**Background**

Riders of our customers' e-bikes need to see speed, distance, battery level and assist level, and to switch the bicycle on, without letting go of the grip. We want a handlebar display unit with three keys, fitted beside the grip by bicycle makers and repair shops. Riders also ask to charge a phone from it.

**Goals**

- 100,000 units a year, at a factory cost of no more than 8 euros with its lead.
- Viewing area of at least 35 x 20 mm, readable in sunlight and at night.
- Keys usable in gloves: 1.5 to 3.5 N, centres at least 15 mm apart.
- Phone charging from a USB-A port, 5 V at 0.5 A.
- Fitting with one hex key at 1 N m, with the grip left on.

**Constraints**

- Handlebar 22.2 mm in diameter, some as thin as 22.0 mm; 25 mm of bar is free beside a 32 mm grip.
- At most 70 mm along the bar, 60 mm up the screen and 55 mm deep, without the lead; at most 65 g with it.
- Battery of 24 to 60 V nominal; the motor controller's harness has a six-contact waterproof connector.
- IP65, also while the port is uncovered; -20 to +60 °C.
- It must not turn on the bar when a hand pushes with 100 N on the front beside the keys. The lead must stand a 50 N pull.

We build bicycle electronics and accessories. We have a toolroom, plastic and rubber moulding, sheet and film cutting, and an electronics line, and regular suppliers of castings, pressings, turned and headed parts, springs, cables, displays, fasteners, adhesives and surface finishing.

The designer's answer:

## What the hand and the bar ask for

Coordinates start at the bar's axis: X along the bar, Y up the screen, Z toward the rider.

- **Push.** The lower edge of the face lies 18.9 mm below the bar's axis, so 100 N there turns the unit with 1.9 N m. With friction of 0.2 on both sides of the bar, the clamp must press with 1.9 / (2 x 0.2 x 0.011) = 430 N.
- **Tilt.** The same push at the far end of the face, X = 37.9, tips the unit over the clamp's edge.
- **Tightening.** 1 N m on an M4 screw gives up to 1 / (0.2 x 0.004) = 1,250 N.
- **Water.** Window, keys, seam, lead and port each need a seal.

## Layout and what it beats

| Choice | Taken | Alternative | Why the alternative loses |
|---|---|---|---|
| Clamp | hinged strap, one screw | slit ring | has to pass over the bar's end, so the grip comes off |
| Screen | segment LCD | colour TFT | costs more, and only a few figures are shown |
| Backlight | edge-lit guide | LEDs behind the glass | even light needs about 10 mm instead of 1.9 mm, which makes the unit 56 mm deep |
| Port | inside the clamp's pedestal | beside the board | a 13.1 mm socket makes 73 mm along the bar; below the board, its 10 mm length and the cover make 62 mm |
| Case | moulded plastic | die-cast aluminium | see below |
| Seam | sealant in a groove | gasket and case screws | more pieces, and room for screws outside the seal |

The two shells have roughly 8,000 mm² of wall. At 2 mm that is 20 g, with glass-filled polycarbonate behind and ABS in front; at 1.5 mm in aluminium it is 32 g. I estimate 57 g for the whole unit, so aluminium would bring it to 69 g. It would also need a finish.

The clamp sits off-centre, under the grip end of the case. Centred, the case would reach 21 mm past the clamp over the grip, where the thumb moves; here it reaches 9.5 mm. The case's back at Z = 18.7 clears the grip's 16 mm radius. The pedestal that makes this height is hollow and holds the charging socket.

## A strap that must grip without breaking its hinge

The pin lies 14.3 mm from the bar's axis and the screw 30 mm from the pin, so the screw's force is doubled at the bar. If the bar took it all, the pin would carry 1,250 x 30 / 14.3 - 1,250 = 1,370 N. The fork's ears offer it about 20 mm², which gives 69 MPa, more than ABS stands and a heavy load for polycarbonate over years.

A heel on the strap's lug therefore lands on the saddle after 0.8 mm of take-up and shares the load. That closes the strap by 0.8 x 14.3 / 32.7 = 0.35 mm at the bar, of which a 22.0 mm bar uses 0.2 mm before it is gripped at all. With a shell as soft as ABS I estimate 1,170 to 1,380 N on a 22.2 mm bar, 430 to 610 N on a 22.0 mm bar, and up to 700 N on the pin. The stiffer polycarbonate leaves less to the heel, so bar and pin get more, the pin at worst the 1,370 N above.

The clamp is 18 mm wide. At 430 N it resists tilt with 430 x 9 mm = 3.9 N m against 100 x 28.9 mm = 2.9 N m. A 12 mm clamp would give 2.6 against 3.2 N m and tip.

The strap is glass-filled nylon because it stays loaded for years. The rear shell stays loaded too, but a broad tray of filled nylon warps, and the seam needs a flat rim, so it is in polycarbonate with 20 % glass.

The screw enters a closed brass insert, so it makes no hole into the case.

## From window to keys in one stack

The board hangs on six bosses of the front shell, so display and keys are located from the face they show through. The glass ends 0.6 mm behind the window's ledge, so assembly puts no load on it.

One silicone mat makes three keys 19 mm apart. Each key needs about 1 N for its web and 1.6 N for its switch. It travels 0.3 mm to the switch and 0.25 mm in it. A rib round each key squeezes the 1.5 mm flange by 0.35 mm as a seal.

## Closing five ways in

- **Window:** an unbroken frame of foam tape, 3 mm wide.
- **Keys:** the squeezed flange.
- **Seam:** a tongue in a groove of sealant. Four stops keep a 0.4 mm bed over the tongue.
- **Lead:** a grommet with epoxy behind it. A crimp ring in the epoxy takes the pull.
- **Port:** a waterproof socket potted into the pedestal, so the soft cover only keeps dirt and spray out of the contacts.

## Power

A full 60 V pack reaches about 67 V, so the input parts are rated at 100 V, behind a surge diode. A step-down converter makes 5 V. Its 2.8 mm coil would have 0.4 mm of air behind the board; a recess in the floor makes it 0.9 mm.

## Materials and processes at 100,000 a year

| Piece | Material | Process | What it asks of the shape |
|---|---|---|---|
| Rear shell | PC-GF20, glass-filled polycarbonate | injection moulding round the insert | drafted walls, slides for pin hole and port |
| Front shell | ABS | injection moulding | straight pull, drafted bosses |
| Strap | PA6-GF30 | injection moulding | parting through the hinge's axis, slide for the pin hole |
| Hinge pin | stainless steel 420 | cut from wire, headed, knurled, hardened | nose formed in one blow |
| Grommet, port cover | TPE | injection moulding | barbs small enough to strip from the mould |
| Keymat | silicone | compression moulding | no deep undercuts |
| Window | hard-coated acrylic | laser cutting from sheet | flat; needs no mould and no later coating |
| Light guide | acrylic | injection moulding | gate away from the LEDs |
| Tape; reflector, diffuser and film for thin bars | foam; PET | steel-rule die | plain outlines, rounded corners |
| Board | FR4 | etched, populated, coated | switches, backlight and LCD in front, the rest behind |

Bought: LCD, switches, USB socket, lead with plug, M4 x 10 screw with locking patch, insert, board screws, crimp ring and epoxy.

## Order of assembly

1. Mould the rear shell round the insert. Place the strap and press in the pin.
2. Fit port cover, grommet, lead and crimp ring, then the wired socket. Pot both openings.
3. Build the backlight and solder the LCD over it on the board. Solder the lead's and socket's wires to the board.
4. Put tape, window, keymat and board into the front shell and drive six screws.
5. Fill the groove, close the shells and start the clamp screw. Pack the film for thin bars with the unit.

## Check against the brief

The changes called for below, first of all the fuse and crowbar, are still missing from the model that follows, and they hold up its release. The film for thin bars is packed loose and isn't drawn in the model either.

| Target | Verdict |
|---|---|
| 70 x 60 x 55 mm | met: 60 x 50.6 x 47.9 mm over port cover, strap and keys |
| 65 g | estimated at 57 g; to be weighed |
| Viewing area 35 x 20 mm | met: 39 x 23 mm opening |
| Readable in sun and at night | to be tested |
| Keys 15 mm apart, 1.5 to 3.5 N | spacing met, 19 mm; force calculated at 2.6 N, to be tested, as is the thumb's reach from the grip, about 40 mm to the farthest key |
| 25 mm of free bar, 32 mm grip | met at the grip: under 20 mm wide, 2.7 mm clear above it; the case also reaches past the free 25 mm, so its room over other fittings is to be checked |
| Grip stays on | met: strap opens 121° |
| 22.0 to 22.2 mm bars, 100 N push | to be tested; bare, the thinnest bar leaves no margin, and creep takes force away, so a 0.1 mm polyester film, 18 x 68 mm, comes with the unit for bars under 22.1 mm and brings the thinnest to 22.0 + 2 x 0.1 = 22.2 mm |
| 1 N m with one hex key | to be tested, see below |
| 24 to 60 V; 5 V at 0.5 A | missed: a strong surge could put up to 67 V on the phone until the fuse and crowbar below are worked out; the rest is to be tested |
| Six-contact connector | six contacts, met; fit and seal in the harness's half to be tested |
| IP65, temperature, 50 N pull | to be tested |
| 8 euros | not costed, which must be done before release; segment LCD, ABS front shell, uncoated mouldings and a seam without screws serve it; the polycarbonate rear shell, the film, and the fuse and crowbar add to it |

Weak spots that stay open, to be settled before release:

- On an ABS fork the pin would press with 700 N / 20 mm² = 35 MPa, and at 60 °C ABS yields at about 30 MPa. The rear shell is therefore in glass-filled polycarbonate, which also moulds flat and adds 11.1 cm³ x (1.35 - 1.05) g/cm³ = 3.3 g. Being stiffer, it leaves less to the heel and more to the pin, at worst the 69 MPa above, against a strength that I estimate at 80 MPa at 60 °C, and that is for a short load, not one kept up for years. The forces must be estimated again; unless they come out well lower, the pin and the fork's ears must grow. The fork will creep, and the screw may need retightening. This needs a warm test, which must also cover cracking at the fork and round the insert with oil and cleaner on them.
- With no bar in the clamp, the heel takes 1,250 x 30 / 32.7 = 1,150 N on 28.7 mm², or 40 MPa. The polycarbonate saddle should stand that, but I still expect the strap to yield from 0.4 to 0.6 N m, so the screw must not be tightened off the bar; the strap must be thickened, or carry a warning. The heel's edge may also be overloaded on a bar, which has to be worked out with the new forces.
- The pin's knurl may overstrain the strap's knuckle: 0.08 mm on a 2.5 mm hole is 3.2 %, about where dry PA6-GF30 breaks. The knurl must be made smaller, or its teeth shown to cut in.
- Play in the key stack may use up the switches' 0.25 mm stroke. Its tolerances have to be added up, and the 0.3 mm gap set from them.
- A 1,500 W surge diode for 70 V breaks down at up to 86 V and reaches 113 V at 13.3 A, so I estimate that it protects the 100 V parts only up to 13.3 x (100 - 86) / (113 - 86) = 6.9 A. A stronger surge could short the converter and put up to 67 V on the phone, so the board needs a fuse ahead of the converter and a crowbar across the 5 V that blows it; their ratings and room have to be worked out.
- The glued case can't be opened for repair; the bicycle makers have yet to be asked about that.

design.py (build123d, millimetres) builds the pieces and their assembly, and ends with product, the parts list, where each made piece names the folder of its shop programs. Its other words: bodies: what moves as one, the first standing still; joins: how the copies of a body hold; joints: a tree, each at 0 in the pose drawn; after: joints that move first; holds_by: the pair that keeps a setting, or hand, or load; stops: copies that meet at the end of a range; followers: pushed along until they touch; cables: drawn only; order: each copy with the way it comes from, and how far; show: about six seconds of the product at work; stands: false if it is held, hung or bolted down; mounted: what a wall, door or bench holds; comes_out: pulls right out; flexes: a piece that bends as the hinge; part_of: the larger machine; in_place: wound, tied or threaded where it sits; limbs: a latch, tab or flap that bends as part of its piece; yearly: how many are made in a year; spec: the ratings, loads, sizes and flows of such a product. Part 1 of 2:

FILE: design.py
"""Handlebar LCD display for an e-bike.

The unit's own axes: X along the handlebar, Y up the screen, Z toward the rider; the origin is the middle of the clamp's bore.
"""
from functools import cache
from math import acos, cos, degrees, radians, sin, sqrt, tan

from build123d import *


def polar(radius, angle, centre=(0, 0)):
    return centre[0] + radius * cos(radians(angle)), centre[1] + radius * sin(radians(angle))


# Case
LEFT, RIGHT, BOTTOM, TOP = -18.5, 41.5, -21.5, 26
MID = (LEFT + RIGHT) / 2
TOP_R, BOTTOM_R = 3.5, 7
BACK, SEAM, FACE = 18.7, 26, 33
WALL = 2
FLOOR, CEILING = BACK + WALL, FACE - WALL
BACK_INSET, WAIST, WAIST_INSET = 3.3, 22.2, 0.7
BROW, FACE_END_INSET, FACE_TOP_INSET, FACE_BOTTOM_INSET = 28, 3.6, 1.4, 2.6
BLEND, EDGE, ROOT_BLEND = 1.2, 0.4, 0.7
SEAM_GAP = 0.15
RIM = SEAM + SEAM_GAP
LIP, LIP_PLAY, INNER_LIP, TONGUE_H, SEALANT_BED = 0.9, 0.15, 0.8, 1.3, 0.4
SEAM_STOPS, SEAM_STOP_L = (-13, 18), 2
RIB, RIB_DRAFT, INNER_BLEND = 1.2, 0.6, 0.6

# Clamp: the gap between lug and saddle lets the screw draw the strap tight on the bar
BORE_R = 22.2 / 2  # standard 22.2 mm (7/8 inch) handlebar
CLAMP_W, SIDE_DRAFT, FOOT_DRAFT = 18, 3, 2
FOOT, SADDLE = -20.2, 0.9
FORK_R, FORK_SLOT, FORK_ROOT, FORK_SLOPE = 3.2, 9.4, 3, 29
PIN_NOSE_D, PIN_ANGLE = 2, -1
PIN = PIN_Y, PIN_Z = polar(BORE_R + FORK_R, PIN_ANGLE)
PIN_D, PIN_NOSE_L, PIN_KNURL, PIN_TIGHT, PIN_PLAY, PIN_CHAMFER = 2.5, 1.3, 6, 0.08, 0.15, 0.2
BAND, KNUCKLE_R, KNUCKLE_W, STRAP_DRAFT = 2, 2.9, 8.9, 1
LUG_IN, LUG_OUT, LUG_END, LUG_BLEND = -0.6, -3.9, -19.5, 5
HEEL_H, HEEL_W, HEEL_INSET = 0.7, 1.8, 0.2  # leaves 0.8 of take-up, which grips bars from 22.0 mm
SHOULDER = [(9.8, -2.8), (14.5, -5.7)]
SCREW_D, SCREW_Y, SCREW_HOLE, SPOT_D, SEAT = 4, -15.7, 4.5, 7.4, -3.7
HEAD_D, HEAD_H, HEAD_KEY, HEAD_KNURLS = 7, 4, 3, 32  # ISO 4762
SCREW_L, INSERT_D, INSERT_L, INSERT_THREAD_L, INSERT_BOSS_D = 10, 5, 9, 7.5, 9.2
INSERT_COLLAR_D, INSERT_COLLAR_L, INSERT_COLLARS = 6, 1.2, (1.5, 4.5, 7.5)
SWING, SHUT = 121, -1.3  # open, the strap's shoulders meet the fork; shut, its heel meets the saddle

# Cable outlet and lead
OUTLET, OUTLET_R, OUTLET_TOP = (34.7, 18.2), 5.5, 14.6
OUTLET_BORE, OUTLET_ROOM, OUTLET_LAND, LEAD_IN = 8.6, 9.2, 2.2, 0.3
CAP_D, CAP_T, COLLAR_D, COLLAR_H, COLLAR_ANGLE = 10, 0.6, 5.6, 2.6, -45
LEAD_D, LEAD_OFF, BLIND_OFF, DISH_D = 4, 1.7, -2.1, 3.7
NECK_D, NOSE_D, BARB_L, LEAD_HOLE = 8.8, 8.3, 1.4, 3.9  # the thin side of the grommet's neck is squeezed 20 %
POTTING_T, CRIMP_D, CRIMP_BORE, CRIMP_L = 2.3, 4.6, 3.5, 2
GROMMET_END = OUTLET_TOP + OUTLET_LAND + BARB_L
LEAD_AT, LEAD_END = polar(LEAD_OFF, COLLAR_ANGLE, OUTLET), GROMMET_END + POTTING_T

# Charging port
PORT_Z, PORT_SEAT = 14.4, FOOT
PORT_W, PORT_H = 12.6, 5.2  # passes a USB-A plug, 12 x 4.5
SOCKET_W, SOCKET_H, SOCKET_L, SOCKET_Y, SOCKET_PLAY = 13.1, 5.7, 10, -18.5, 0.25  # USB-A socket
SOCKET_LUGS, LUG_L = (-3.5, -1, 1, 3.5), 2  # ground, D+, D- and 5 V
DAM_Y, DAM_TOP, POTTING_TOP, STOP_X = -5, 19, 18.5, 5.4
COVER_W, COVER_H, COVER_T, COVER_RAMP = 17, 8.6, 4.4, 1.6
NOTCH_W, NOTCH_L, NOTCH_DEPTH, STEP_DEPTH = 4.8, 1.8, 3.3, 2
TETHER_W, TETHER_L, TETHER_T, SQUEEZE = 15, 6, 1, 0.25
PEG_D, PEG_HOLE, PEG_L, PEG_X, PEG_Z = 2.5, 2.3, 1.9, 5.6, 6.2
PEG_BARB_D, PEG_TIP_D, PEG_BARB_L, PUSH_PIN_D = 2.9, 1.6, 1.5, 1.1

# Screen
SCREEN = (MID, 7.8)
VIEW_W, VIEW_H, TAPE_W, TAPE_T, LEDGE_T = 39, 23, 3, 0.5, 1
WINDOW_T, WINDOW_R, WINDOW_PLAY = 1.5, 3.5, 0.3
WINDOW_W, WINDOW_H, LEDGE = VIEW_W + 2 * TAPE_W, VIEW_H + 2 * TAPE_W, FACE - WINDOW_T - TAPE_T
LCD_W, LCD_H, LCD_T, LCD_PINS, LCD_ROWS, PITCH = 43, 27, 2, 12, 27.4, 2.54
GUIDE_H, GUIDE_T, FILM_T, GUIDE_PEG_D = 25, 1.5, 0.2, 1.2
REFLECTOR, DIFFUSER = (VIEW_W + 0.4, GUIDE_H - 0.2, 0.5), (LCD_W - 0.2, GUIDE_H - 0.2, 0.5)  # width, height, corner radius
GUIDE_PEGS = [(-20.7, -10.8), (20.7, 10.8)]

# Keys: the web takes 1 N and the switch 1.6 N
KEY_Y, KEY_L, KEY_W, KEY_PROUD, KEY_PITCH = -12.8, 7.5, 5, 1.8, 19
KEYS = [(MID + i * KEY_PITCH, KEY_Y) for i in (-1, 0, 1)]
KEY_PLAY, KEY_GAP, KEY_POST_D, WEB_OUT, WEB_RISE, WEB_DROP = 0.35, 0.3, 2.6, 1.8, 1.1, 0.45
MAT_T, MAT_RIM, MAT_SQUEEZE, SEAL_IN, SEAL_OUT = 1.5, 3.2, 0.35, 1.9, 2.9
SWITCH_W, SWITCH_BODY, SWITCH_H, STEM_D, STROKE = 5.2, 0.8, 1.5, 2, 0.25

# Board
BOARD_TOP, BOARD_T, BOARD_INSET = 25.5, 1.6, 2.8
BOARD_Z = BOARD_TOP - BOARD_T
KEY_BOSSES = [(MID + side * KEY_PITCH / 2, KEY_Y) for side in (-1, 1)]
BOSSES = [(MID + side * 24.6, y) for side in (-1, 1) for y in (-5, 20.2)] + KEY_BOSSES
BOSS_D, PILOT_D, PILOT_L, BOARD_HOLE, BOARD_SCREW_L = 4.4, 1.6, 5, 2.4, 6
LCD_HOLE, WIRE_HOLE, VENT_HOLE, GUIDE_PEG_HOLE = 0.9, 1, 0.6, 1.6
GUIDE_PEG_HOLES = [(SCREEN[0] + x, SCREEN[1] + y) for x, y in GUIDE_PEGS]
VENT_HOLES = [(x, y + 3.5) for x, y in KEYS]  # let the air out from under the keys into the case
LCD_HOLES = [(SCREEN[0] + (i - (LCD_PINS - 1) / 2) * PITCH, SCREEN[1] + side * LCD_ROWS / 2) for side in (-1, 1) for i in range(LCD_PINS)]
CORE_HOLES = [(36.5, 13.3 - i * PITCH) for i in range(6)]
PORT_HOLES = [(-13.9, 2.2 - i * PITCH) for i in range(2)]
COIL, COIL_RECESS, COIL_RECESS_DEPTH = (-10.4, 10.5), 7.6, 0.5  # the converter's coil, 6 x 6 x 2.8

# Plug: (diameter, distance from its tail)
PLUG_PROFILE = [(6.2, 0), (6.8, 0.3), (7, 8.6), (7.7, 8.9), (8.9, 24.3), (9.3, 24.6), (9.3, 26.1), (8.6, 26.2), (8.6, 26.5), (9, 26.6), (8.8, 27.6),
                (6.9, 27.6), (6.9, 31), (7.5, 31.3), (7.5, 32.9), (6.9, 33.5)]
PLUG_L, PLUG_SLOTS, PLUG_RIBS, PLUG_PAD = PLUG_PROFILE[-1][1], (1.9, 3.9, 5.9), (10.9, 12.8, 14.7, 16.6), (18.4, 22.2)
PLUG_SLOT_L, PLUG_SLOT_W, PLUG_SLOT_FLOOR, PLUG_PAD_W = 3.8, 1.1, 2.4, 5.8
PLUG_CORE_D, PLUG_CORE_L, PLUG_FLANGE_D, PLUG_FLANGE_L = 5.2, 10, 6.4, 1.5
CONTACTS, CONTACT_CIRCLE, CONTACT_D, CONTACT_L, CORE_D = 6, 3.2, 1.1, 9, 0.8

LEAN, LIFT = 18, 29
UNIT = Plane(origin=(0, 0, LIFT), x_dir=(0, 1, 0), z_dir=(cos(radians(LEAN)), 0, -sin(radians(LEAN))))
PLUG = Plane(origin=(-27, 53, PLUG_L + 0.15), x_dir=(-1, -0.9, -0.045), z_dir=(0.045, 0, -1))
LOOP = [(11.5, 36.5, 43.5), (3.5, 40, 45), (-5.5, 46, 44.5), (-15.5, 53.5, 42), (-25.5, 56.5, 38), (-34, 54, 33.5), (-39.5, 48, 27.5),
        (-40, 41, 21.5), (-35.5, 34, 12.5), (-27.5, 28.5, 5.5), (-17, 26.5, 2), (-6, 26.5, 4.5), (2, 29, 10), (7.5, 34, 18), (9, 40, 27),
        (7.5, 45, 35.5), (3, 48, 42.5), (-3.5, 49.5, 47), (-10.5, 50, 48), (-17, 50.5, 46.5), (-23.5, 51.5, 42)]

ON = (Align.CENTER, Align.CENTER, Align.MIN)


def outline(z, ends, top=None, bottom=None):
    """The case's outline at height z, drawn in at its ends and its long sides."""
    top, bottom = TOP - (top or ends), BOTTOM + (bottom or ends)
    with BuildSketch() as sketch:
        with Locations((MID, (top + bottom) / 2)):
            Rectangle(RIGHT - LEFT - 2 * ends, top - bottom)
        fillet(sketch.vertices().group_by(Axis.Y)[-1], max(TOP_R - ends, 1.5))
        fillet(sketch.vertices().group_by(Axis.Y)[0], max(BOTTOM_R - ends, 5))
    return sketch.face().moved(Pos(0, 0, z))


def level(part, z):
    """The edges that lie flat at height z."""
    return [e for e in part.edges() if abs(e.bounding_box().min.Z - z) + abs(e.bounding_box().max.Z - z) < 0.01]


def flanks(half, draft):
    """The room between two drafted flanks, half a width from the middle at z = 0."""
    with BuildPart() as wedge:
        with BuildSketch(Plane.XZ):
            Polygon(*[(side * (half + z * tan(radians(draft))), z) for side, z in ((-1, -20), (1, -20), (1, 30), (-1, 30))], align=None)
        extrude(amount=40, both=True)
    return wedge.part


def pedestal(inset=0):
    """The clamp's fixed half; with an inset, the room in it."""
    bore, fork, saddle = BORE_R + inset, FORK_R - inset, SADDLE + inset
    foot = [(FOOT + inset - (z - SADDLE) * tan(radians(FOOT_DRAFT)), z) for z in (SEAM, saddle)]
    jaw, crest, top = (-sqrt(bore**2 - saddle**2), saddle), polar(fork, -FORK_SLOPE, PIN), (TOP - inset - 0.05, SEAM)
    with BuildPart() as block:
        with BuildSketch(Plane.YZ):
            with BuildLine():
                Polyline(top, *foot, jaw)
                ThreePointArc(jaw, (0, bore), polar(bore, PIN_ANGLE))
                ThreePointArc(polar(bore, PIN_ANGLE), polar(fork, -90, PIN), crest)
                TangentArc(crest, top, tangent=polar(1, 90 - FORK_SLOPE))
            make_face()
            if inset:
                with Locations(PIN):
                    Rectangle(PIN_Y, 2 * (FORK_ROOT + inset - PIN_Z), mode=Mode.SUBTRACT)
        extrude(amount=CLAMP_W, both=True)
        add(flanks(CLAMP_W / 2 - inset, SIDE_DRAFT), mode=Mode.INTERSECT)
    return block.part


def port_opening():
    """The cover's seat, the port and the holes for the tether's pegs."""
    with BuildPart() as opening:
        with BuildSketch(Plane.XZ.offset(-PORT_SEAT)):
            with Locations((0, PORT_Z - TETHER_L / 2)):
                RectangleRounded(COVER_W + 0.4, COVER_H + TETHER_L + 0.4, 1)
        extrude(amount=30)
        with BuildSketch(Plane.XZ.offset(-PORT_SEAT)):
            with Locations((0, PORT_Z)):
                RectangleRounded(PORT_W, PORT_H, 0.5)
            with Locations((-PEG_X, PEG_Z), (PEG_X, PEG_Z)):
                Circle(PEG_HOLE / 2)
        extrude(amount=-WALL - 0.3)
        with Locations([Location((side * PEG_X, PORT_SEAT, PEG_Z), (-90, 0, 0)) for side in (-1, 1)]):
            Cone(PEG_HOLE / 2 + LEAD_IN, PEG_HOLE / 2, LEAD_IN, align=ON)
    return opening.part


def fork_hole(reach=CLAMP_W):
    """The pin's running hole; its step stops the pin as it is pressed in"""
    step = PIN_NOSE_L - PIN_CHAMFER - CLAMP_W / 2
    with BuildPart() as hole:
        with BuildSketch(Plane.YZ.offset(step)), Locations(PIN):
            Circle((PIN_D + PIN_PLAY) / 2)
        extrude(amount=reach)
        with BuildSketch(Plane.YZ.offset(step)), Locations(PIN):
            Circle((PIN_NOSE_D + PIN_PLAY) / 2)
        extrude(amount=-PIN_NOSE_L)
    return hole.part


def insert_blank():
    """The insert's outside: mouth at z = 0, closed end toward +Z."""
    with BuildPart() as blank:
        Cylinder(INSERT_D / 2, INSERT_L, align=ON)
        with Locations([(0, 0, z) for z in INSERT_COLLARS]):
            Cylinder(INSERT_COLLAR_D / 2, INSERT_COLLAR_L, align=ON)
    return blank.part


@cache
def pedestal_room():
    back = SOCKET_Y + SOCKET_L + SOCKET_PLAY
    with BuildPart() as hollow:
        add(pedestal(WALL))
        fillet([e for e in hollow.edges() if e.center().Z < SEAM - 0.1], INNER_BLEND)
        # The insert's boss, tied to the saddle by a rib, is the USB socket's seat
        with BuildSketch(Plane.XY.offset(PORT_Z - SOCKET_H / 2)), Locations((0, SCREW_Y)):
            Circle(INSERT_BOSS_D / 2)
            Rectangle(RIB, SOCKET_L, align=(Align.CENTER, Align.MIN))
        extrude(amount=-PORT_Z, taper=-RIB_DRAFT, mode=Mode.SUBTRACT)
        # A dam closes the socket's pocket; ribs hold the socket against a land round the port and take a plug's thrust
        with BuildSketch(Plane.XY.offset(DAM_TOP)):
            with Locations((0, DAM_Y), (0, SOCKET_Y - 0.08 - RIB / 2)):
                Rectangle(CLAMP_W, RIB)
            with Locations((-STOP_X, back), (STOP_X, back)):
                Rectangle(RIB, DAM_Y - back, align=(Align.CENTER, Align.MIN))
            with Locations((0, SOCKET_Y + SOCKET_L / 2)), GridLocations(SOCKET_W + 2 * SOCKET_PLAY + WALL, 0, 2, 1):
                Rectangle(WALL, RIB)
        extrude(amount=-DAM_TOP, taper=-RIB_DRAFT, mode=Mode.SUBTRACT)
    return hollow.part


@cache
def make_rear_shell():
    with BuildPart() as room:
        loft([outline(FLOOR, BACK_INSET + 0.9), outline(WAIST + 0.8, WAIST_INSET + WALL - 0.1), outline(SEAM, WALL)], ruled=True)
        fillet(level(room, FLOOR) + level(room, WAIST + 0.8), WALL / 2)
        add(pedestal_room())
        # A recess in the floor gives the board's coil its room
        with BuildSketch(Plane.XY.offset(FLOOR - COIL_RECESS_DEPTH)), Locations(COIL):
            RectangleRounded(COIL_RECESS, COIL_RECESS, INNER_BLEND)
        extrude(amount=2 * COIL_RECESS_DEPTH, taper=-30)
    with BuildPart() as tray:
        loft([outline(BACK, BACK_INSET), outline(WAIST, WAIST_INSET), outline(SEAM, 0)], ruled=True)
        fillet(level(tray, BACK) + level(tray, WAIST), BLEND)
    with BuildPart() as shell:
        add(pedestal())
        fillet([e for e in shell.edges() if abs(e.center().X) > 1 and e.center().Z < SEAM - 0.1], EDGE)
        add(tray.part)
        # Blend at the pedestal's root
        root = CLAMP_W / 2 + BACK * tan(radians(SIDE_DRAFT))
        with BuildSketch(Plane.XZ.offset(BACK_INSET + 0.4 - TOP)):
            with Locations((0, BACK)):
                Rectangle(2 * (root + ROOT_BLEND) - 0.2, 2 * ROOT_BLEND)
            with Locations([(side * (root + ROOT_BLEND - 0.04), BACK - ROOT_BLEND - 0.01) for side in (-1, 1)]):
                Circle(ROOT_BLEND, mode=Mode.SUBTRACT)
        extrude(amount=TOP - BOTTOM - 2 * BACK_INSET - 0.8)
        # Cable outlet
        with BuildPart():
            with Locations((*OUTLET, OUTLET_TOP)):
                Cone(OUTLET_R, OUTLET_R + 0.3, SEAM - OUTLET_TOP - 1, align=ON)
        fillet(level(shell, OUTLET_TOP), EDGE)
        # Inside, and the grommet's seat
        add(room.part, mode=Mode.SUBTRACT)
        with Locations((*OUTLET, OUTLET_TOP)):
            Cylinder(OUTLET_BORE / 2, OUTLET_LAND, align=ON, mode=Mode.SUBTRACT)
            Cone(OUTLET_BORE / 2 + LEAD_IN, OUTLET_BORE / 2, LEAD_IN, align=ON, mode=Mode.SUBTRACT)
        with Locations((*OUTLET, OUTLET_TOP + OUTLET_LAND)):
            Cone(OUTLET_ROOM / 2, OUTLET_ROOM / 2 + 0.15, SEAM - OUTLET_TOP - OUTLET_LAND, align=ON, mode=Mode.SUBTRACT)
        # Tongue; four stops on it set the seam and leave the sealant its bed
        extrude(outline(SEAM, LIP + LIP_PLAY) - outline(SEAM, WALL - LIP_PLAY), TONGUE_H, dir=(0, 0, 1))
        with Locations([(MID, y, SEAM + TONGUE_H) for y in SEAM_STOPS]), GridLocations(RIGHT - LEFT - LIP - WALL, 0, 2, 1):
            Box(WALL - LIP - 2 * LIP_PLAY, SEAM_STOP_L, SEALANT_BED, align=ON)
        # Fork and pin hole
        with BuildSketch(Plane.XY.offset(FORK_ROOT)):
            with Locations((0, PIN_Y)):
                Rectangle(FORK_SLOT, 14)
        extrude(amount=-8, taper=-0.5, mode=Mode.SUBTRACT)
        fillet(shell.edges().filter_by(lambda e: abs(e.center().X) < 0.1 and abs(e.center().Z - FORK_ROOT) < 0.01), 2 * EDGE)
        add(fork_hole(), mode=Mode.SUBTRACT)
        # Room of the moulded-in insert, and the port
        with Locations((0, SCREW_Y, SADDLE)):
            add(insert_blank(), mode=Mode.SUBTRACT)
        add(port_opening(), mode=Mode.SUBTRACT)
    return shell.part

@cache
def make_front_shell():
    with BuildPart() as room:
        ceiling = outline(CEILING, FACE_END_INSET + 0.9, FACE_TOP_INSET + 1.5, FACE_BOTTOM_INSET + 1.2)
        loft([outline(RIM, WALL + INNER_LIP), outline(BROW - 0.4, WALL + INNER_LIP + 0.05), ceiling], ruled=True)
        fillet(level(room, CEILING), INNER_BLEND)
    with BuildPart() as shell:
        loft([outline(RIM, 0), outline(BROW, 0.1), outline(FACE, FACE_END_INSET, FACE_TOP_INSET, FACE_BOTTOM_INSET)], ruled=True)
        fillet(level(shell, BROW), BLEND)
        fillet(level(shell, FACE), EDGE)
        add(room.part, mode=Mode.SUBTRACT)
        # Groove for the sealant and the rear shell's tongue
        extrude(outline(RIM, LIP) - outline(RIM, WALL), TONGUE_H + SEALANT_BED - SEAM_GAP, dir=(0, 0, 1), mode=Mode.SUBTRACT)
        # Ledge for the window
        with BuildSketch(Plane.XY.offset(LEDGE - LEDGE_T)), Locations(SCREEN):
            RectangleRounded(WINDOW_W + TAPE_W, WINDOW_H + TAPE_W, WINDOW_R + TAPE_W / 2)
        extrude(amount=LEDGE_T + 0.3)
        # A rib round each key squeezes the keymat's flange
        with BuildSketch(Plane.XY.offset(BOARD_TOP + MAT_T - MAT_SQUEEZE)), Locations(KEYS):
            SlotOverall(KEY_L + 2 * SEAL_OUT, KEY_W + 2 * SEAL_OUT)
            SlotOverall(KEY_L + 2 * SEAL_IN, KEY_W + 2 * SEAL_IN, mode=Mode.SUBTRACT)
        extrude(amount=CEILING - BOARD_TOP - MAT_T / 2, taper=-RIB_DRAFT)
        # Bosses for the board; those between the keys are tied to the ribs, the others to the end walls
        with BuildSketch(Plane.XY.offset(BOARD_TOP + MAT_T + 0.3)), Locations(KEY_BOSSES):
            Rectangle(KEY_PITCH - KEY_L - SEAL_IN - SEAL_OUT, 2 * RIB)
        extrude(amount=CEILING - BOARD_TOP - MAT_T, taper=-RIB_DRAFT)
        with BuildSketch(Plane.XY.offset(RIM)):
            with Locations([(LEFT + WALL + 1.2 if x < MID else RIGHT - WALL - 1.2, y) for x, y in BOSSES if (x, y) not in KEY_BOSSES]):
                Rectangle(1.8, 2 * RIB)
        extrude(amount=CEILING - RIM - 0.6, taper=-RIB_DRAFT)
        with Locations([Location((x, y, BOARD_TOP), 180 if x < MID else 0) for x, y in BOSSES]):
            Cone(BOSS_D / 2, BOSS_D / 2 + 0.1, CEILING - BOARD_TOP + 0.4, align=ON)
            Cone(PILOT_D / 2 + 0.03, PILOT_D / 2 - 0.03, PILOT_L, align=ON, mode=Mode.SUBTRACT)
        # The window's recess and opening, and the key holes
        with BuildSketch(Plane.XY.offset(LEDGE)), Locations(SCREEN):
            RectangleRounded(WINDOW_W + 2 * WINDOW_PLAY, WINDOW_H + 2 * WINDOW_PLAY, WINDOW_R + WINDOW_PLAY)
        extrude(amount=WALL, mode=Mode.SUBTRACT)
        with BuildSketch(Plane.XY.offset(LEDGE)), Locations(SCREEN):
            RectangleRounded(VIEW_W, VIEW_H, WINDOW_R - TAPE_W)
        extrude(amount=-WALL, mode=Mode.SUBTRACT)
        with BuildSketch(Plane.XY.offset(CEILING)), Locations(KEYS):
            SlotOverall(KEY_L + 2 * KEY_PLAY, KEY_W + 2 * KEY_PLAY)
        extrude(amount=WALL, mode=Mode.SUBTRACT)
    return shell.part

def strap_blank():
    """The strap's outside, with the bore still full."""
    outer = BORE_R + BAND
    flank = degrees(acos((outer - KNUCKLE_R) / (BORE_R + FORK_R))) - PIN_ANGLE
    lug = (-sqrt(outer**2 - LUG_OUT**2), LUG_OUT)
    with BuildPart() as blank:
        with BuildSketch(Plane.YZ) as side:
            with BuildLine():
                Polyline(lug, (LUG_END + 0.1, LUG_OUT), (LUG_END, LUG_IN), (-BAND, LUG_IN), (BAND, PIN_Z),
                         PIN, polar(KNUCKLE_R, -flank, PIN), polar(outer, -flank))
                ThreePointArc(polar(outer, -flank), (0, -outer), lug)
            make_face()
            fillet(side.vertices().sort_by_distance((*lug, 0))[0], LUG_BLEND)
            with Locations(PIN):
                Circle(KNUCKLE_R)
        extrude(amount=CLAMP_W, both=True)
        add(flanks(CLAMP_W / 2, STRAP_DRAFT), mode=Mode.INTERSECT)
        fillet([e for e in blank.edges() if abs(e.center().X) > 1 and e.center().Z < LUG_IN - 0.5], EDGE)
        with Locations(Location((0, SCREW_Y, SEAT), (180, 0, 0))):
            Cone(SPOT_D / 2, SPOT_D / 2 + 0.1, 6, align=ON, mode=Mode.SUBTRACT)
    return blank.part


def knuckle_hole(length=KNUCKLE_W + 2):
    """Takes the pin's knurl."""
    with BuildPart() as hole:
        with Locations(Location((-KNUCKLE_W / 2 - 1, *PIN), (0, 90, 0))):
            Cylinder(PIN_D / 2, length, align=ON)
    return hole.part


@cache
def make_strap():
    with BuildPart() as shoulders:
        with BuildSketch(Plane.YZ):
            Polygon(*SHOULDER, (20, SHOULDER[1][1]), (20, 5), (SHOULDER[0][0], 5), align=None)
        extrude(amount=CLAMP_W, both=True)
        add(flanks(KNUCKLE_W / 2, -RIB_DRAFT), mode=Mode.SUBTRACT)
    with BuildPart() as strap:
        add(strap_blank())
        Cylinder(BORE_R, 2 * CLAMP_W, rotation=(0, 90, 0), mode=Mode.SUBTRACT)
        add(shoulders.part, mode=Mode.SUBTRACT)
        # The heel lands on the saddle once the bar is gripped, and takes part of the screw's force off the hinge
        with Locations((0, LUG_END + HEEL_INSET + HEEL_W / 2, LUG_IN)):
            Box(CLAMP_W - 1.6, HEEL_W, HEEL_H, align=ON)
        with Locations((0, SCREW_Y, 0)):
            Cylinder(SCREW_HOLE / 2, -2 * SEAT, mode=Mode.SUBTRACT)
        add(knuckle_hole(), mode=Mode.SUBTRACT)
    return strap.part


def pin_profile():
    """Radius and height from the nose, at -Z, to the tail; the knurl is in the middle."""
    r, nose, knurl, end, c = PIN_D / 2, PIN_NOSE_D / 2, (PIN_D + PIN_TIGHT) / 2, CLAMP_W / 2, PIN_CHAMFER
    return [(0, -end), (nose - c, -end), (nose, c - end), (nose, PIN_NOSE_L - end), (r, PIN_NOSE_L + c - end),
            (r, -PIN_KNURL / 2 - c), (knurl, -PIN_KNURL / 2), (knurl, PIN_KNURL / 2), (r, PIN_KNURL / 2 + c), (r, end - c), (r - c, end), (0, end)]


def make_hinge_pin():
    # It grips in the strap's knuckle and turns free in the fork; the knurl's teeth are drawn plain
    with BuildPart() as pin:
        with BuildSketch(Plane.XZ):
            Polygon(*pin_profile(), align=None)
        revolve(axis=Axis.Z)
    return pin.part


def make_grommet():
    """Stands on the outlet's top, with its two collars toward -Z."""
    with BuildPart() as collar:
        Cylinder(COLLAR_D / 2, COLLAR_H - 0.1, align=ON)
        fillet(level(collar, 0), EDGE / 2)
    with BuildPart() as grommet:
        with BuildSketch(Plane.XZ):  # neck and barb
            Polygon((0, -CAP_T), (CAP_D / 2, -CAP_T), (CAP_D / 2, 0), (NECK_D / 2, 0), (NECK_D / 2, OUTLET_LAND), (OUTLET_ROOM / 2, OUTLET_LAND),
                    (OUTLET_ROOM / 2, OUTLET_LAND + 0.4), (NOSE_D / 2, OUTLET_LAND + BARB_L), (0, OUTLET_LAND + BARB_L), align=None)
        revolve(axis=Axis.Z)
        fillet(level(grommet, -CAP_T), EDGE * 0.75)
        with Locations((LEAD_OFF, 0, -COLLAR_H), (BLIND_OFF, 0, -COLLAR_H)):
            add(collar.part)
        with Locations((LEAD_OFF, 0, 0)):
            Cylinder(LEAD_HOLE / 2, 10, mode=Mode.SUBTRACT)
        # The spare collar is blind
        with Locations((BLIND_OFF - 0.2, 0, -COLLAR_H)):
            Cone(DISH_D / 2, DISH_D / 2 - 0.6, 0.6, align=ON, mode=Mode.SUBTRACT)
    return grommet.part


def make_potting():
    with BuildPart() as potting:
        with BuildSketch():
            Circle(OUTLET_ROOM / 2 + 0.02)
            with Locations((LEAD_OFF, 0)):
                Circle(LEAD_D / 2, mode=Mode.SUBTRACT)
        extrude(amount=POTTING_T)
        with Locations((LEAD_OFF, 0, 0)):
            Cylinder(CRIMP_D / 2 + 0.02, CRIMP_L, align=ON, mode=Mode.SUBTRACT)
    return potting.part


def make_crimp_ring():
    """Squeezed into the lead's jacket and bedded in the potting, it takes a pull on the lead."""
    with BuildPart() as ring:
        with BuildSketch():
            Circle(CRIMP_D / 2)
            Circle(CRIMP_BORE / 2, mode=Mode.SUBTRACT)
        extrude(amount=CRIMP_L)
    return ring.part


def nail_notch():
    """The step and notch by which the port cover is prised out."""
    with BuildPart() as notch:
        with Locations((-COVER_W / 2, 0, 0)):
            Box(2 * NOTCH_L, COVER_H + 2, 2 * STEP_DEPTH)
            Box(2 * NOTCH_L, NOTCH_W, 2 * NOTCH_DEPTH)
    return notch.part


@cache
def make_port_cover():
    """Lies on its seat, with its tongue toward +Z and its tether toward +Y."""
    with BuildPart() as cover:
        with BuildSketch():
            RectangleRounded(COVER_W, COVER_H, 0.8)
        extrude(amount=-COVER_T, taper=1)
        fillet(level(cover, -COVER_T), EDGE)
        # Hollow tongue and tether
        with BuildSketch():
            RectangleRounded(PORT_W + 2 * SQUEEZE, PORT_H + 2 * SQUEEZE, 0.5 + SQUEEZE)
        extrude(amount=SOCKET_Y - PORT_SEAT - 0.1)
        chamfer(cover.edges().group_by(Axis.Z)[-1], 0.3)
        with BuildSketch(Plane.XY.offset(WALL)):
            RectangleRounded(PORT_W - 2, PORT_H - 2, 0.5)
        extrude(amount=-COVER_T, taper=1, mode=Mode.SUBTRACT)
        with BuildSketch(), Locations((0, COVER_H / 2 + TETHER_L / 2 - 0.5)):
            RectangleRounded(TETHER_W, TETHER_L + 1, 0.8)
        extrude(amount=-TETHER_T)
        # Ramp from the cover down to the tether
        with BuildSketch(Plane.YZ), Locations((COVER_H / 2 - 0.5, -TETHER_T)):
            Polygon((0, 0), (0, -COVER_RAMP - 1), (COVER_RAMP + 0.5, 0), align=None)
        extrude(amount=COVER_W / 2 - NOTCH_L, both=True)
        add(nail_notch(), mode=Mode.SUBTRACT)
        # Hollow pegs: a blunt pin stretches each through its hole from outside, and the potting locks its barb
        with Locations([(side * PEG_X, PORT_Z - PEG_Z, 0) for side in (-1, 1)]):
            Cylinder(PEG_D / 2, PEG_L, align=ON)
            with Locations((0, 0, PEG_L)):
                Cone(PEG_BARB_D / 2, PEG_TIP_D / 2, PEG_BARB_L, align=ON)
            with Locations((0, 0, -TETHER_T)):
                Cylinder(PUSH_PIN_D / 2, TETHER_T + PEG_L + 0.4, align=ON, mode=Mode.SUBTRACT)
    return cover.part


def make_port_potting():
    """Fills the pocket all round the socket and the cover's pegs; a dummy plug holds the socket and keeps its mouth clear until it has set."""
    with BuildPart() as potting:
        add(pedestal_room())
        with Locations((0, DAM_Y, POTTING_TOP)):
            Box(CLAMP_W, -FOOT, POTTING_TOP, align=(Align.CENTER, Align.MAX, Align.MAX), mode=Mode.INTERSECT)
        with Locations(Location((0, SOCKET_Y, PORT_Z), (-90, 0, 0))):
            add(make_usb_socket(), mode=Mode.SUBTRACT)
            Box(SOCKET_W, SOCKET_H, 2 * SOCKET_L, mode=Mode.SUBTRACT)
        with Locations(Location((0, PORT_SEAT, PORT_Z), (-90, 0, 0))):
            add(make_port_cover(), mode=Mode.SUBTRACT)
    return potting.solids().sort_by(SortBy.VOLUME)[-1]


def make_keymat():
    """Lies on the board, centred on the middle key."""
    top, foot, under = FACE + KEY_PROUD - BOARD_TOP, MAT_T - WEB_DROP, MAT_T - WEB_DROP + WEB_RISE

    def slot(z, out):
        return SlotOverall(KEY_L + 2 * out, KEY_W + 2 * out).face().moved(Pos(0, 0, z))

    keys = [(x - MID, 0) for x, _ in KEYS]
    crown = [slot(MAT_T, WEB_OUT), slot(MAT_T + WEB_RISE, 0), slot(top, -0.1)]
    room = [slot(0, WEB_OUT - 0.3), slot(foot, WEB_OUT - 0.3), slot(under, -0.3)]
    with BuildPart() as mat:
        with BuildSketch():
            SlotOverall(2 * KEY_PITCH + KEY_L + 2 * MAT_RIM, KEY_W + 2 * MAT_RIM)
            # The bosses pass through it outside the seals
            with GridLocations(KEY_PITCH, 0, 2, 1):
                Circle(BOSS_D / 2 + 0.2, mode=Mode.SUBTRACT)
        extrude(amount=MAT_T)
        for key in keys:
            loft([Pos(key) * face for face in crown], ruled=True)
            loft([Pos(key) * face for face in room], ruled=True, mode=Mode.SUBTRACT)
        fillet(level(mat, top), 0.6)
        with Locations([(*key, SWITCH_H + KEY_GAP) for key in keys]):
            Cylinder(KEY_POST_D / 2, WEB_RISE, align=ON)
    return mat.part


def make_window():
    with BuildPart() as window:
        with BuildSketch():
            RectangleRounded(WINDOW_W, WINDOW_H, WINDOW_R)
        extrude(amount=WINDOW_T)
    return window.part


def make_window_tape():
    with BuildPart() as tape:
        with BuildSketch():
            RectangleRounded(WINDOW_W, WINDOW_H, WINDOW_R)
            RectangleRounded(VIEW_W, VIEW_H, WINDOW_R - TAPE_W, mode=Mode.SUBTRACT)
        extrude(amount=TAPE_T)
    return tape.part


def make_light_guide():
    # Its dot pattern is a texture of the mould
    with BuildPart() as guide:
        with BuildSketch():
            Rectangle(LCD_W, GUIDE_H)
        extrude(amount=GUIDE_T, taper=1)
        with BuildSketch(), Locations(GUIDE_PEGS):
            Circle(GUIDE_PEG_D / 2)
        extrude(amount=-FILM_T - BOARD_T)
    return guide.part


def film(size):
    with BuildPart() as sheet:
        with BuildSketch():
            RectangleRounded(*size)
        extrude(amount=FILM_T)
    return sheet.part


def make_reflector():
    return film(REFLECTOR)


def make_diffuser():
    return film(DIFFUSER)


def make_board():
    with BuildPart() as board:
        with BuildSketch():
            add(outline(0, BOARD_INSET))
            for places, d in ((BOSSES, BOARD_HOLE), (GUIDE_PEG_HOLES, GUIDE_PEG_HOLE), (VENT_HOLES, VENT_HOLE), (LCD_HOLES, LCD_HOLE),
                              (CORE_HOLES + PORT_HOLES, WIRE_HOLE)):
                with Locations(places):
                    Circle(d / 2, mode=Mode.SUBTRACT)
        extrude(amount=BOARD_T)
    return board.part


def make_lcd():
    with BuildPart() as lcd:
        Box(LCD_W, LCD_H, LCD_T, align=ON)
        with BuildSketch(Plane.XY.offset(LCD_T / 2)), GridLocations(PITCH, LCD_ROWS, LCD_PINS, 2):
            Rectangle(0.5, 0.5)
        extrude(amount=-(LCD_T / 2 + GUIDE_T + 2 * FILM_T + BOARD_T + 1))
    return lcd.part


def make_switch():
    with BuildPart() as switch:
        Box(SWITCH_W, SWITCH_W, SWITCH_BODY, align=ON)
        with GridLocations(SWITCH_W, 3.7, 2, 2):
            Box(1.2, 0.5, 0.15, align=ON)
        with Locations((0, 0, 0.15)):
            Cylinder(STEM_D / 2 + 0.05, SWITCH_BODY, align=ON, mode=Mode.SUBTRACT)
    return switch.part


def make_switch_stem():
    with BuildPart() as stem:
        with Locations((0, 0, 0.15 + STROKE)):
            Cylinder(STEM_D / 2, SWITCH_H - 0.15 - STROKE, align=ON)
    return stem.part


def make_usb_socket():
    """Its mouth, 12.5 x 5.1 to the USB-A standard, is at z = 0."""
    with BuildPart() as socket:
        Box(SOCKET_W, SOCKET_H, SOCKET_L, align=ON)
        Box(12.5, 5.1, 8.7, align=ON, mode=Mode.SUBTRACT)
        with Locations((0, 1, 0.4)):
            Box(11.1, 1.85, 8.5, align=ON)
        with Locations([(x, 0, SOCKET_L) for x in SOCKET_LUGS]):
            Box(1, 0.4, LUG_L, align=ON)
    return socket.part


def make_clamp_screw():
    with BuildPart() as screw:
        with BuildSketch():
            Circle(HEAD_D / 2)
        extrude(amount=HEAD_H)
        chamfer(screw.edges().group_by(Axis.Z)[-1], 0.4)
        with BuildSketch(Plane.XY.offset(0.3)), PolarLocations(HEAD_D / 2, HEAD_KNURLS):
            Rectangle(0.22, 0.22, rotation=45)
        extrude(amount=HEAD_H - 1.1, mode=Mode.SUBTRACT)
        with BuildSketch(Plane.XY.offset(HEAD_H)):
            RegularPolygon(HEAD_KEY / 2, 6, major_radius=False)
        extrude(amount=-2.2, mode=Mode.SUBTRACT)
        with BuildSketch():
            Circle(SCREW_D / 2)
        extrude(amount=-SCREW_L)
        chamfer(screw.edges().group_by(Axis.Z)[0], 0.5)
    return screw.part


def make_insert():
    # The knurls on its collars are drawn plain
    with BuildPart() as insert:
        add(insert_blank())
        Cylinder(SCREW_D / 2, INSERT_THREAD_L, align=ON, mode=Mode.SUBTRACT)
    return insert.part


def make_board_screw():
    with BuildPart() as screw:
        with BuildSketch(Plane.XZ):
            Polygon((0, -BOARD_SCREW_L), (0.2, -BOARD_SCREW_L), (1, 1.6 - BOARD_SCREW_L), (1, 0), (1.9, 0), (1.9, 1), (1.3, 1.7), (0, 1.7), align=None)
        revolve(axis=Axis.Z)
        with Locations((0, 0, 1.7)):
            Box(2, 0.5, 1.8, mode=Mode.SUBTRACT)
            Box(0.5, 2, 1.8, mode=Mode.SUBTRACT)
    return screw.part


def make_plug():
    """The lead's moulded end: tail at z = 0, nose toward +Z."""
    with BuildPart() as plug:
        with BuildSketch(Plane.XZ):
            Polygon((0, 0), *[(d / 2, z) for d, z in PLUG_PROFILE], (0, PLUG_L), align=None)
        revolve(axis=Axis.Z)
        # Slots let the tail bend
        with BuildSketch(Plane.YZ.offset(PLUG_SLOT_FLOOR)), Locations([(0, z) for z in PLUG_SLOTS]):
            SlotOverall(PLUG_SLOT_L, PLUG_SLOT_W)
        slots = extrude(amount=2, mode=Mode.PRIVATE)
        with PolarLocations(0, 4, start_angle=-31):
            add(slots, mode=Mode.SUBTRACT)
        # Grip ribs and a sunk panel on two sides
        with BuildSketch(Plane.XZ.rotated((0, 0, -42))), Locations([(3.2 + 0.04 * z, z) for z in PLUG_RIBS]):
            Circle(0.6)
        grip = revolve(axis=Axis.Z, revolution_arc=84, mode=Mode.PRIVATE)
        with BuildPart(mode=Mode.PRIVATE) as panel:
            with BuildSketch(Plane.YZ), Locations((0, sum(PLUG_PAD) / 2)):
                RectangleRounded(PLUG_PAD_W, PLUG_PAD[1] - PLUG_PAD[0], 0.6)
            extrude(amount=6)
            with Locations((0, 0, PLUG_PAD[0] - 1)):
                Cone(3.8, 4.05, 6, align=ON, mode=Mode.SUBTRACT)
        with PolarLocations(0, 2):
            add(grip)
            add(panel.part, mode=Mode.SUBTRACT)
        # Room for the contact carrier, and the keyway
        with Locations((0, 0, PLUG_L - PLUG_CORE_L)):
            Cylinder(PLUG_CORE_D / 2, PLUG_CORE_L, align=ON, mode=Mode.SUBTRACT)
            Cylinder(PLUG_FLANGE_D / 2, PLUG_FLANGE_L, align=ON, mode=Mode.SUBTRACT)
        with Locations((-3.6, 0, PLUG_L)):
            Box(1, 1.2, 10, mode=Mode.SUBTRACT)
    return plug.part


def make_plug_core():
    with BuildPart() as core:
        Cylinder(PLUG_CORE_D / 2, PLUG_CORE_L, align=ON)
        Cylinder(PLUG_FLANGE_D / 2, PLUG_FLANGE_L, align=ON)
        with PolarLocations(CONTACT_CIRCLE / 2, CONTACTS):
            Cylinder(CONTACT_D / 2, PLUG_CORE_L, align=ON, mode=Mode.SUBTRACT)
    return core.part


def make_plug_contact():
    with BuildPart() as contact:
        Cylinder(CONTACT_D / 2, CONTACT_L, align=ON)
        with Locations((0, 0, CONTACT_L / 2)):
            Cylinder(0.35, CONTACT_L, align=ON, mode=Mode.SUBTRACT)
    return contact.part


def at(x, y, z):
    return tuple(UNIT.from_local_coords((x, y, z)))


def way(x, y, z):
    return tuple(UNIT.from_local_coords((x, y, z)) - UNIT.origin)


def place(x=0, y=0, z=0, turn=(0, 0, 0)):
    return UNIT.location * Location((x, y, z), turn)

def wire(d, colour, points, first, last):
    """A cable on a smooth curve through points, with its way at both ends."""
    ways = [first, *[tuple((Vector(b) - Vector(a)).normalized()) for a, b in zip(points, points[2:])], last]
    return {"d": d, "finish": colour, "through": [["case", point, heading] for point, heading in zip(points, ways)]}


def copies(name, count):
    return [f"{name}-{i + 1}" for i in range(count)]


if __name__ == "__main__":
    switch, stem, board_screw, contact = make_switch(), make_switch_stem(), make_board_screw(), make_plug_contact()
    plug_core = PLUG.location * Pos(0, 0, PLUG_L - PLUG_CORE_L)
    assembly = Compound(children=[
        place() * make_rear_shell(),  # Rear shell-1
        place() * make_front_shell(),  # Front shell-1
        place() * make_strap(),  # Strap-1
        place(0, *PIN, (0, 90, 0)) * make_hinge_pin(),  # Hinge pin-1
        place(0, SCREW_Y, SEAT, (180, 0, 0)) * make_clamp_screw(),  # Clamp screw-1
        place(0, SCREW_Y, SADDLE) * make_insert(),  # Insert-1
        place(*OUTLET, OUTLET_TOP, (0, 0, COLLAR_ANGLE)) * make_grommet(),  # Grommet-1
        place(*LEAD_AT, GROMMET_END) * make_crimp_ring(),  # Crimp ring-1
        place(*OUTLET, GROMMET_END, (0, 0, COLLAR_ANGLE)) * make_potting(),  # Potting-1
        place(0, PORT_SEAT, PORT_Z, (-90, 0, 0)) * make_port_cover(),  # Port cover-1
        place(0, SOCKET_Y, PORT_Z, (-90, 0, 0)) * make_usb_socket(),  # USB socket-1
        place() * make_port_potting(),  # Port potting-1
        place(*SCREEN, LEDGE) * make_window_tape(),  # Window tape-1
        place(*SCREEN, LEDGE + TAPE_T) * make_window(),  # Window-1
        place(*KEYS[1], BOARD_TOP) * make_keymat(),  # Keymat-1
        place(z=BOARD_Z) * make_board(),  # Board-1
        place(*SCREEN, BOARD_TOP) * make_reflector(),  # Reflector-1
        place(*SCREEN, BOARD_TOP + FILM_T) * make_light_guide(),  # Light guide-1
        place(*SCREEN, BOARD_TOP + FILM_T + GUIDE_T) * make_diffuser(),  # Diffuser-1
        place(*SCREEN, BOARD_TOP + 2 * FILM_T + GUIDE_T) * make_lcd(),  # LCD-1
        *[place(*key, BOARD_TOP) * switch for key in KEYS],  # Switch
        *[place(*key, BOARD_TOP) * stem for key in KEYS],  # Switch stem
        *[place(*boss, BOARD_Z, (180, 0, 0)) * board_screw for boss in BOSSES],  # Board screw
        PLUG.location * make_plug(),  # Plug-1
        plug_core * make_plug_core(),  # Plug core-1
        *[plug_core * spot * contact for spot in PolarLocations(CONTACT_CIRCLE / 2, CONTACTS)],  # Plug contact
    ])

FRONT, REAR, DOWN, ALONG = way(0, 0, 1), way(0, 0, -1), way(0, -1, 0), way(1, 0, 0)
TIGHTEN = -300
UNSCREW = 360 * 38
BLACK = "#2b2b2d plastic"
TACT_SWITCH = "tact switch 5.2 x 5.2 x 1.5, 1.6 N, 12 V 50 mA"
LEAD = "lead with waterproof 6-pin plug, 2 A, IP66"
KEY_NAMES = ["minus", "power", "plus"]
FLAP_ROOT = COVER_H / 2 + 2  # the tether bends in a curve
KEY_ARM = 35
KEY_PRESS = round(degrees((KEY_GAP + STROKE) / KEY_ARM), 1)

lead = wire(LEAD_D, "#232325 rubber", [at(*LEAD_AT, LEAD_END), at(*LEAD_AT, OUTLET_TOP - COLLAR_H), *LOOP, tuple(PLUG.origin)], REAR, tuple(PLUG.z_dir))
# The tails let the board be lifted 40 mm clear, and then laid on its face beyond the case's top edge
# Battery, switched battery, ground, lamp, receive and transmit: 55 mm each, folded along the end wall
cores = [wire(CORE_D, f"{colour} plastic",
              [at(*polar(1.1, 60 * i - 90, LEAD_AT), LEAD_END), at(34.6 - i % 3 * CORE_D, 13, z), at(34.6 - i % 3 * CORE_D, 0, z),
               at(34.4 - i % 3 * CORE_D, y / 2 - 13.5, z), at(34.6, y / 2 - 16, z), at(36.6 - i % 2 * CORE_D, y / 2 - 13, z),
               at(36.6 - i % 2 * CORE_D, -5, FLOOR + 0.7), at(x, y - 2, FLOOR + 1.2), at(x, y, BOARD_Z)], FRONT, FRONT)
         for i, (colour, (x, y)) in enumerate(zip(("red", "blue", "black", "white", "green", "yellow"), CORE_HOLES))
         for z in [FLOOR + 0.5 + i // 3 * CORE_D]]
# 5 V and ground from the socket's outer lugs: 80 mm each, looped round the pedestal
LUG_Y = SOCKET_Y + SOCKET_L + LUG_L / 2
port_wires = [wire(CORE_D, f"{colour} plastic",
                   [at(lug, LUG_Y, PORT_Z), at(lug, LUG_Y, POTTING_TOP), at(5.6 - i, DAM_Y, DAM_TOP + 1.5), at(6.8 - i, 0, 17.5), at(6.6 - i, 8, 13),
                    at(5 - i, 13.5, 7.5), at(0, 14, 6.5 + i), at(i - 5, 14, 8), at(i - 6.5, 15.5, 14), at(i - 6.8, 9, 17), at(-6.8, y + 1, BACK + 0.5),
                    at(-8.5, y, FLOOR + 0.8), at(-12, y, FLOOR + 1), at(x, y, BOARD_Z)], FRONT, FRONT)
              for i, (colour, lug, (x, y)) in enumerate(zip(("red", "black"), (SOCKET_LUGS[-1], SOCKET_LUGS[0]), PORT_HOLES))]
# A link from D+ to D- makes it a dedicated charging port to USB BC 1.2
data_link = wire(0.5, "tin", [at(SOCKET_LUGS[1], LUG_Y, PORT_Z), at(0, LUG_Y, PORT_Z + 1.2), at(SOCKET_LUGS[2], LUG_Y, PORT_Z)], FRONT, REAR)

product = {
    "name": "E-bike handlebar display",
    "yearly": 100000,
    "pieces": {
        "Rear shell": {"folder": "rear_shell", "material": "PC-GF20", "finish": BLACK},
        "Front shell": {"folder": "front_shell", "material": "ABS", "finish": BLACK},
        "Strap": {"folder": "strap", "material": "PA6-GF30", "finish": BLACK},
        "Hinge pin": {"folder": "hinge_pin", "material": "stainless steel 420", "finish": "stainless steel"},
        "Grommet": {"folder": "grommet", "material": "TPE", "finish": "#232325 rubber"},
        "Port cover": {"folder": "port_cover", "material": "TPE", "finish": "#232325 rubber"},
        "Keymat": {"folder": "keymat", "material": "silicone", "finish": "#3a3a3c rubber"},
        "Window": {"folder": "window", "material": "acrylic", "finish": "clear"},
        "Window tape": {"folder": "window_tape", "material": "foam", "finish": "black rubber"},
        "Light guide": {"folder": "light_guide", "material": "acrylic", "finish": "clear"},
        "Reflector": {"folder": "reflector", "material": "PET", "finish": "white plastic"},
        "Diffuser": {"folder": "diffuser", "material": "PET", "finish": "frosted clear"},
        "Board": {"folder": "board", "material": "FR4", "finish": "green plastic"},
        # The clamp screw is bought with a nylon locking patch on its thread
        "Clamp screw": {"bought": f"ISO4762 M{SCREW_D}x{SCREW_L}", "material": "stainless steel 304", "finish": "stainless steel"},
        "Insert": {"bought": f"blind moulded-in insert M{SCREW_D}, knurled collars, {INSERT_COLLAR_D} x {INSERT_L}", "material": "brass C360", "finish": "brass",
                   "grams": 1, "threads": [{"male": False, "d": SCREW_D, "pitch": 0.7, "from": [0, 0, 0], "to": [0, 0, INSERT_THREAD_L]}]},
        "Board screw": {"bought": f"TAPPING 2x{BOARD_SCREW_L}"},
        "LCD": {"bought": f"segment LCD {LCD_W} x {LCD_H}, 4 x 20 segments, 24 pins, 5 V", "material": "glass", "finish": "#8d9a94 glass", "grams": 6},
        "Switch": {"bought": TACT_SWITCH, "finish": "stainless steel", "grams": 0.1},
        "Switch stem": {"bought": TACT_SWITCH, "finish": "brass", "grams": 0.02},
        "USB socket": {"bought": "waterproof USB-A socket, closed shell and sealed solder lugs, IP67, 5 V 1.5 A", "finish": "nickel", "grams": 1.5},
        "Crimp ring": {"bought": f"crimp ring for {LEAD_D} mm cable", "material": "brass C260", "finish": "brass", "grams": 0.1},
        "Potting": {"bought": "epoxy potting resin", "material": "epoxy", "finish": "black plastic", "grams": 0.1},
        "Port potting": {"bought": "epoxy potting resin", "material": "epoxy", "finish": "black plastic", "grams": 1.5},
        "Plug": {"bought": LEAD, "material": "PVC", "finish": "#28282a rubber", "grams": 2.5},
        "Plug core": {"bought": LEAD, "material": "PA6", "finish": "black plastic", "grams": 0.2},
        "Plug contact": {"bought": LEAD, "material": "brass C360", "finish": "gold", "grams": 0.06},
    },
    "bodies": {"case": ["Rear shell-1"], "strap": ["Strap-1", "Hinge pin-1"], "screw": ["Clamp screw-1"], "cover": ["Port cover-1"],
               **{f"{name} stem": [stem] for name, stem in zip(KEY_NAMES, copies("Switch stem", 3))}},
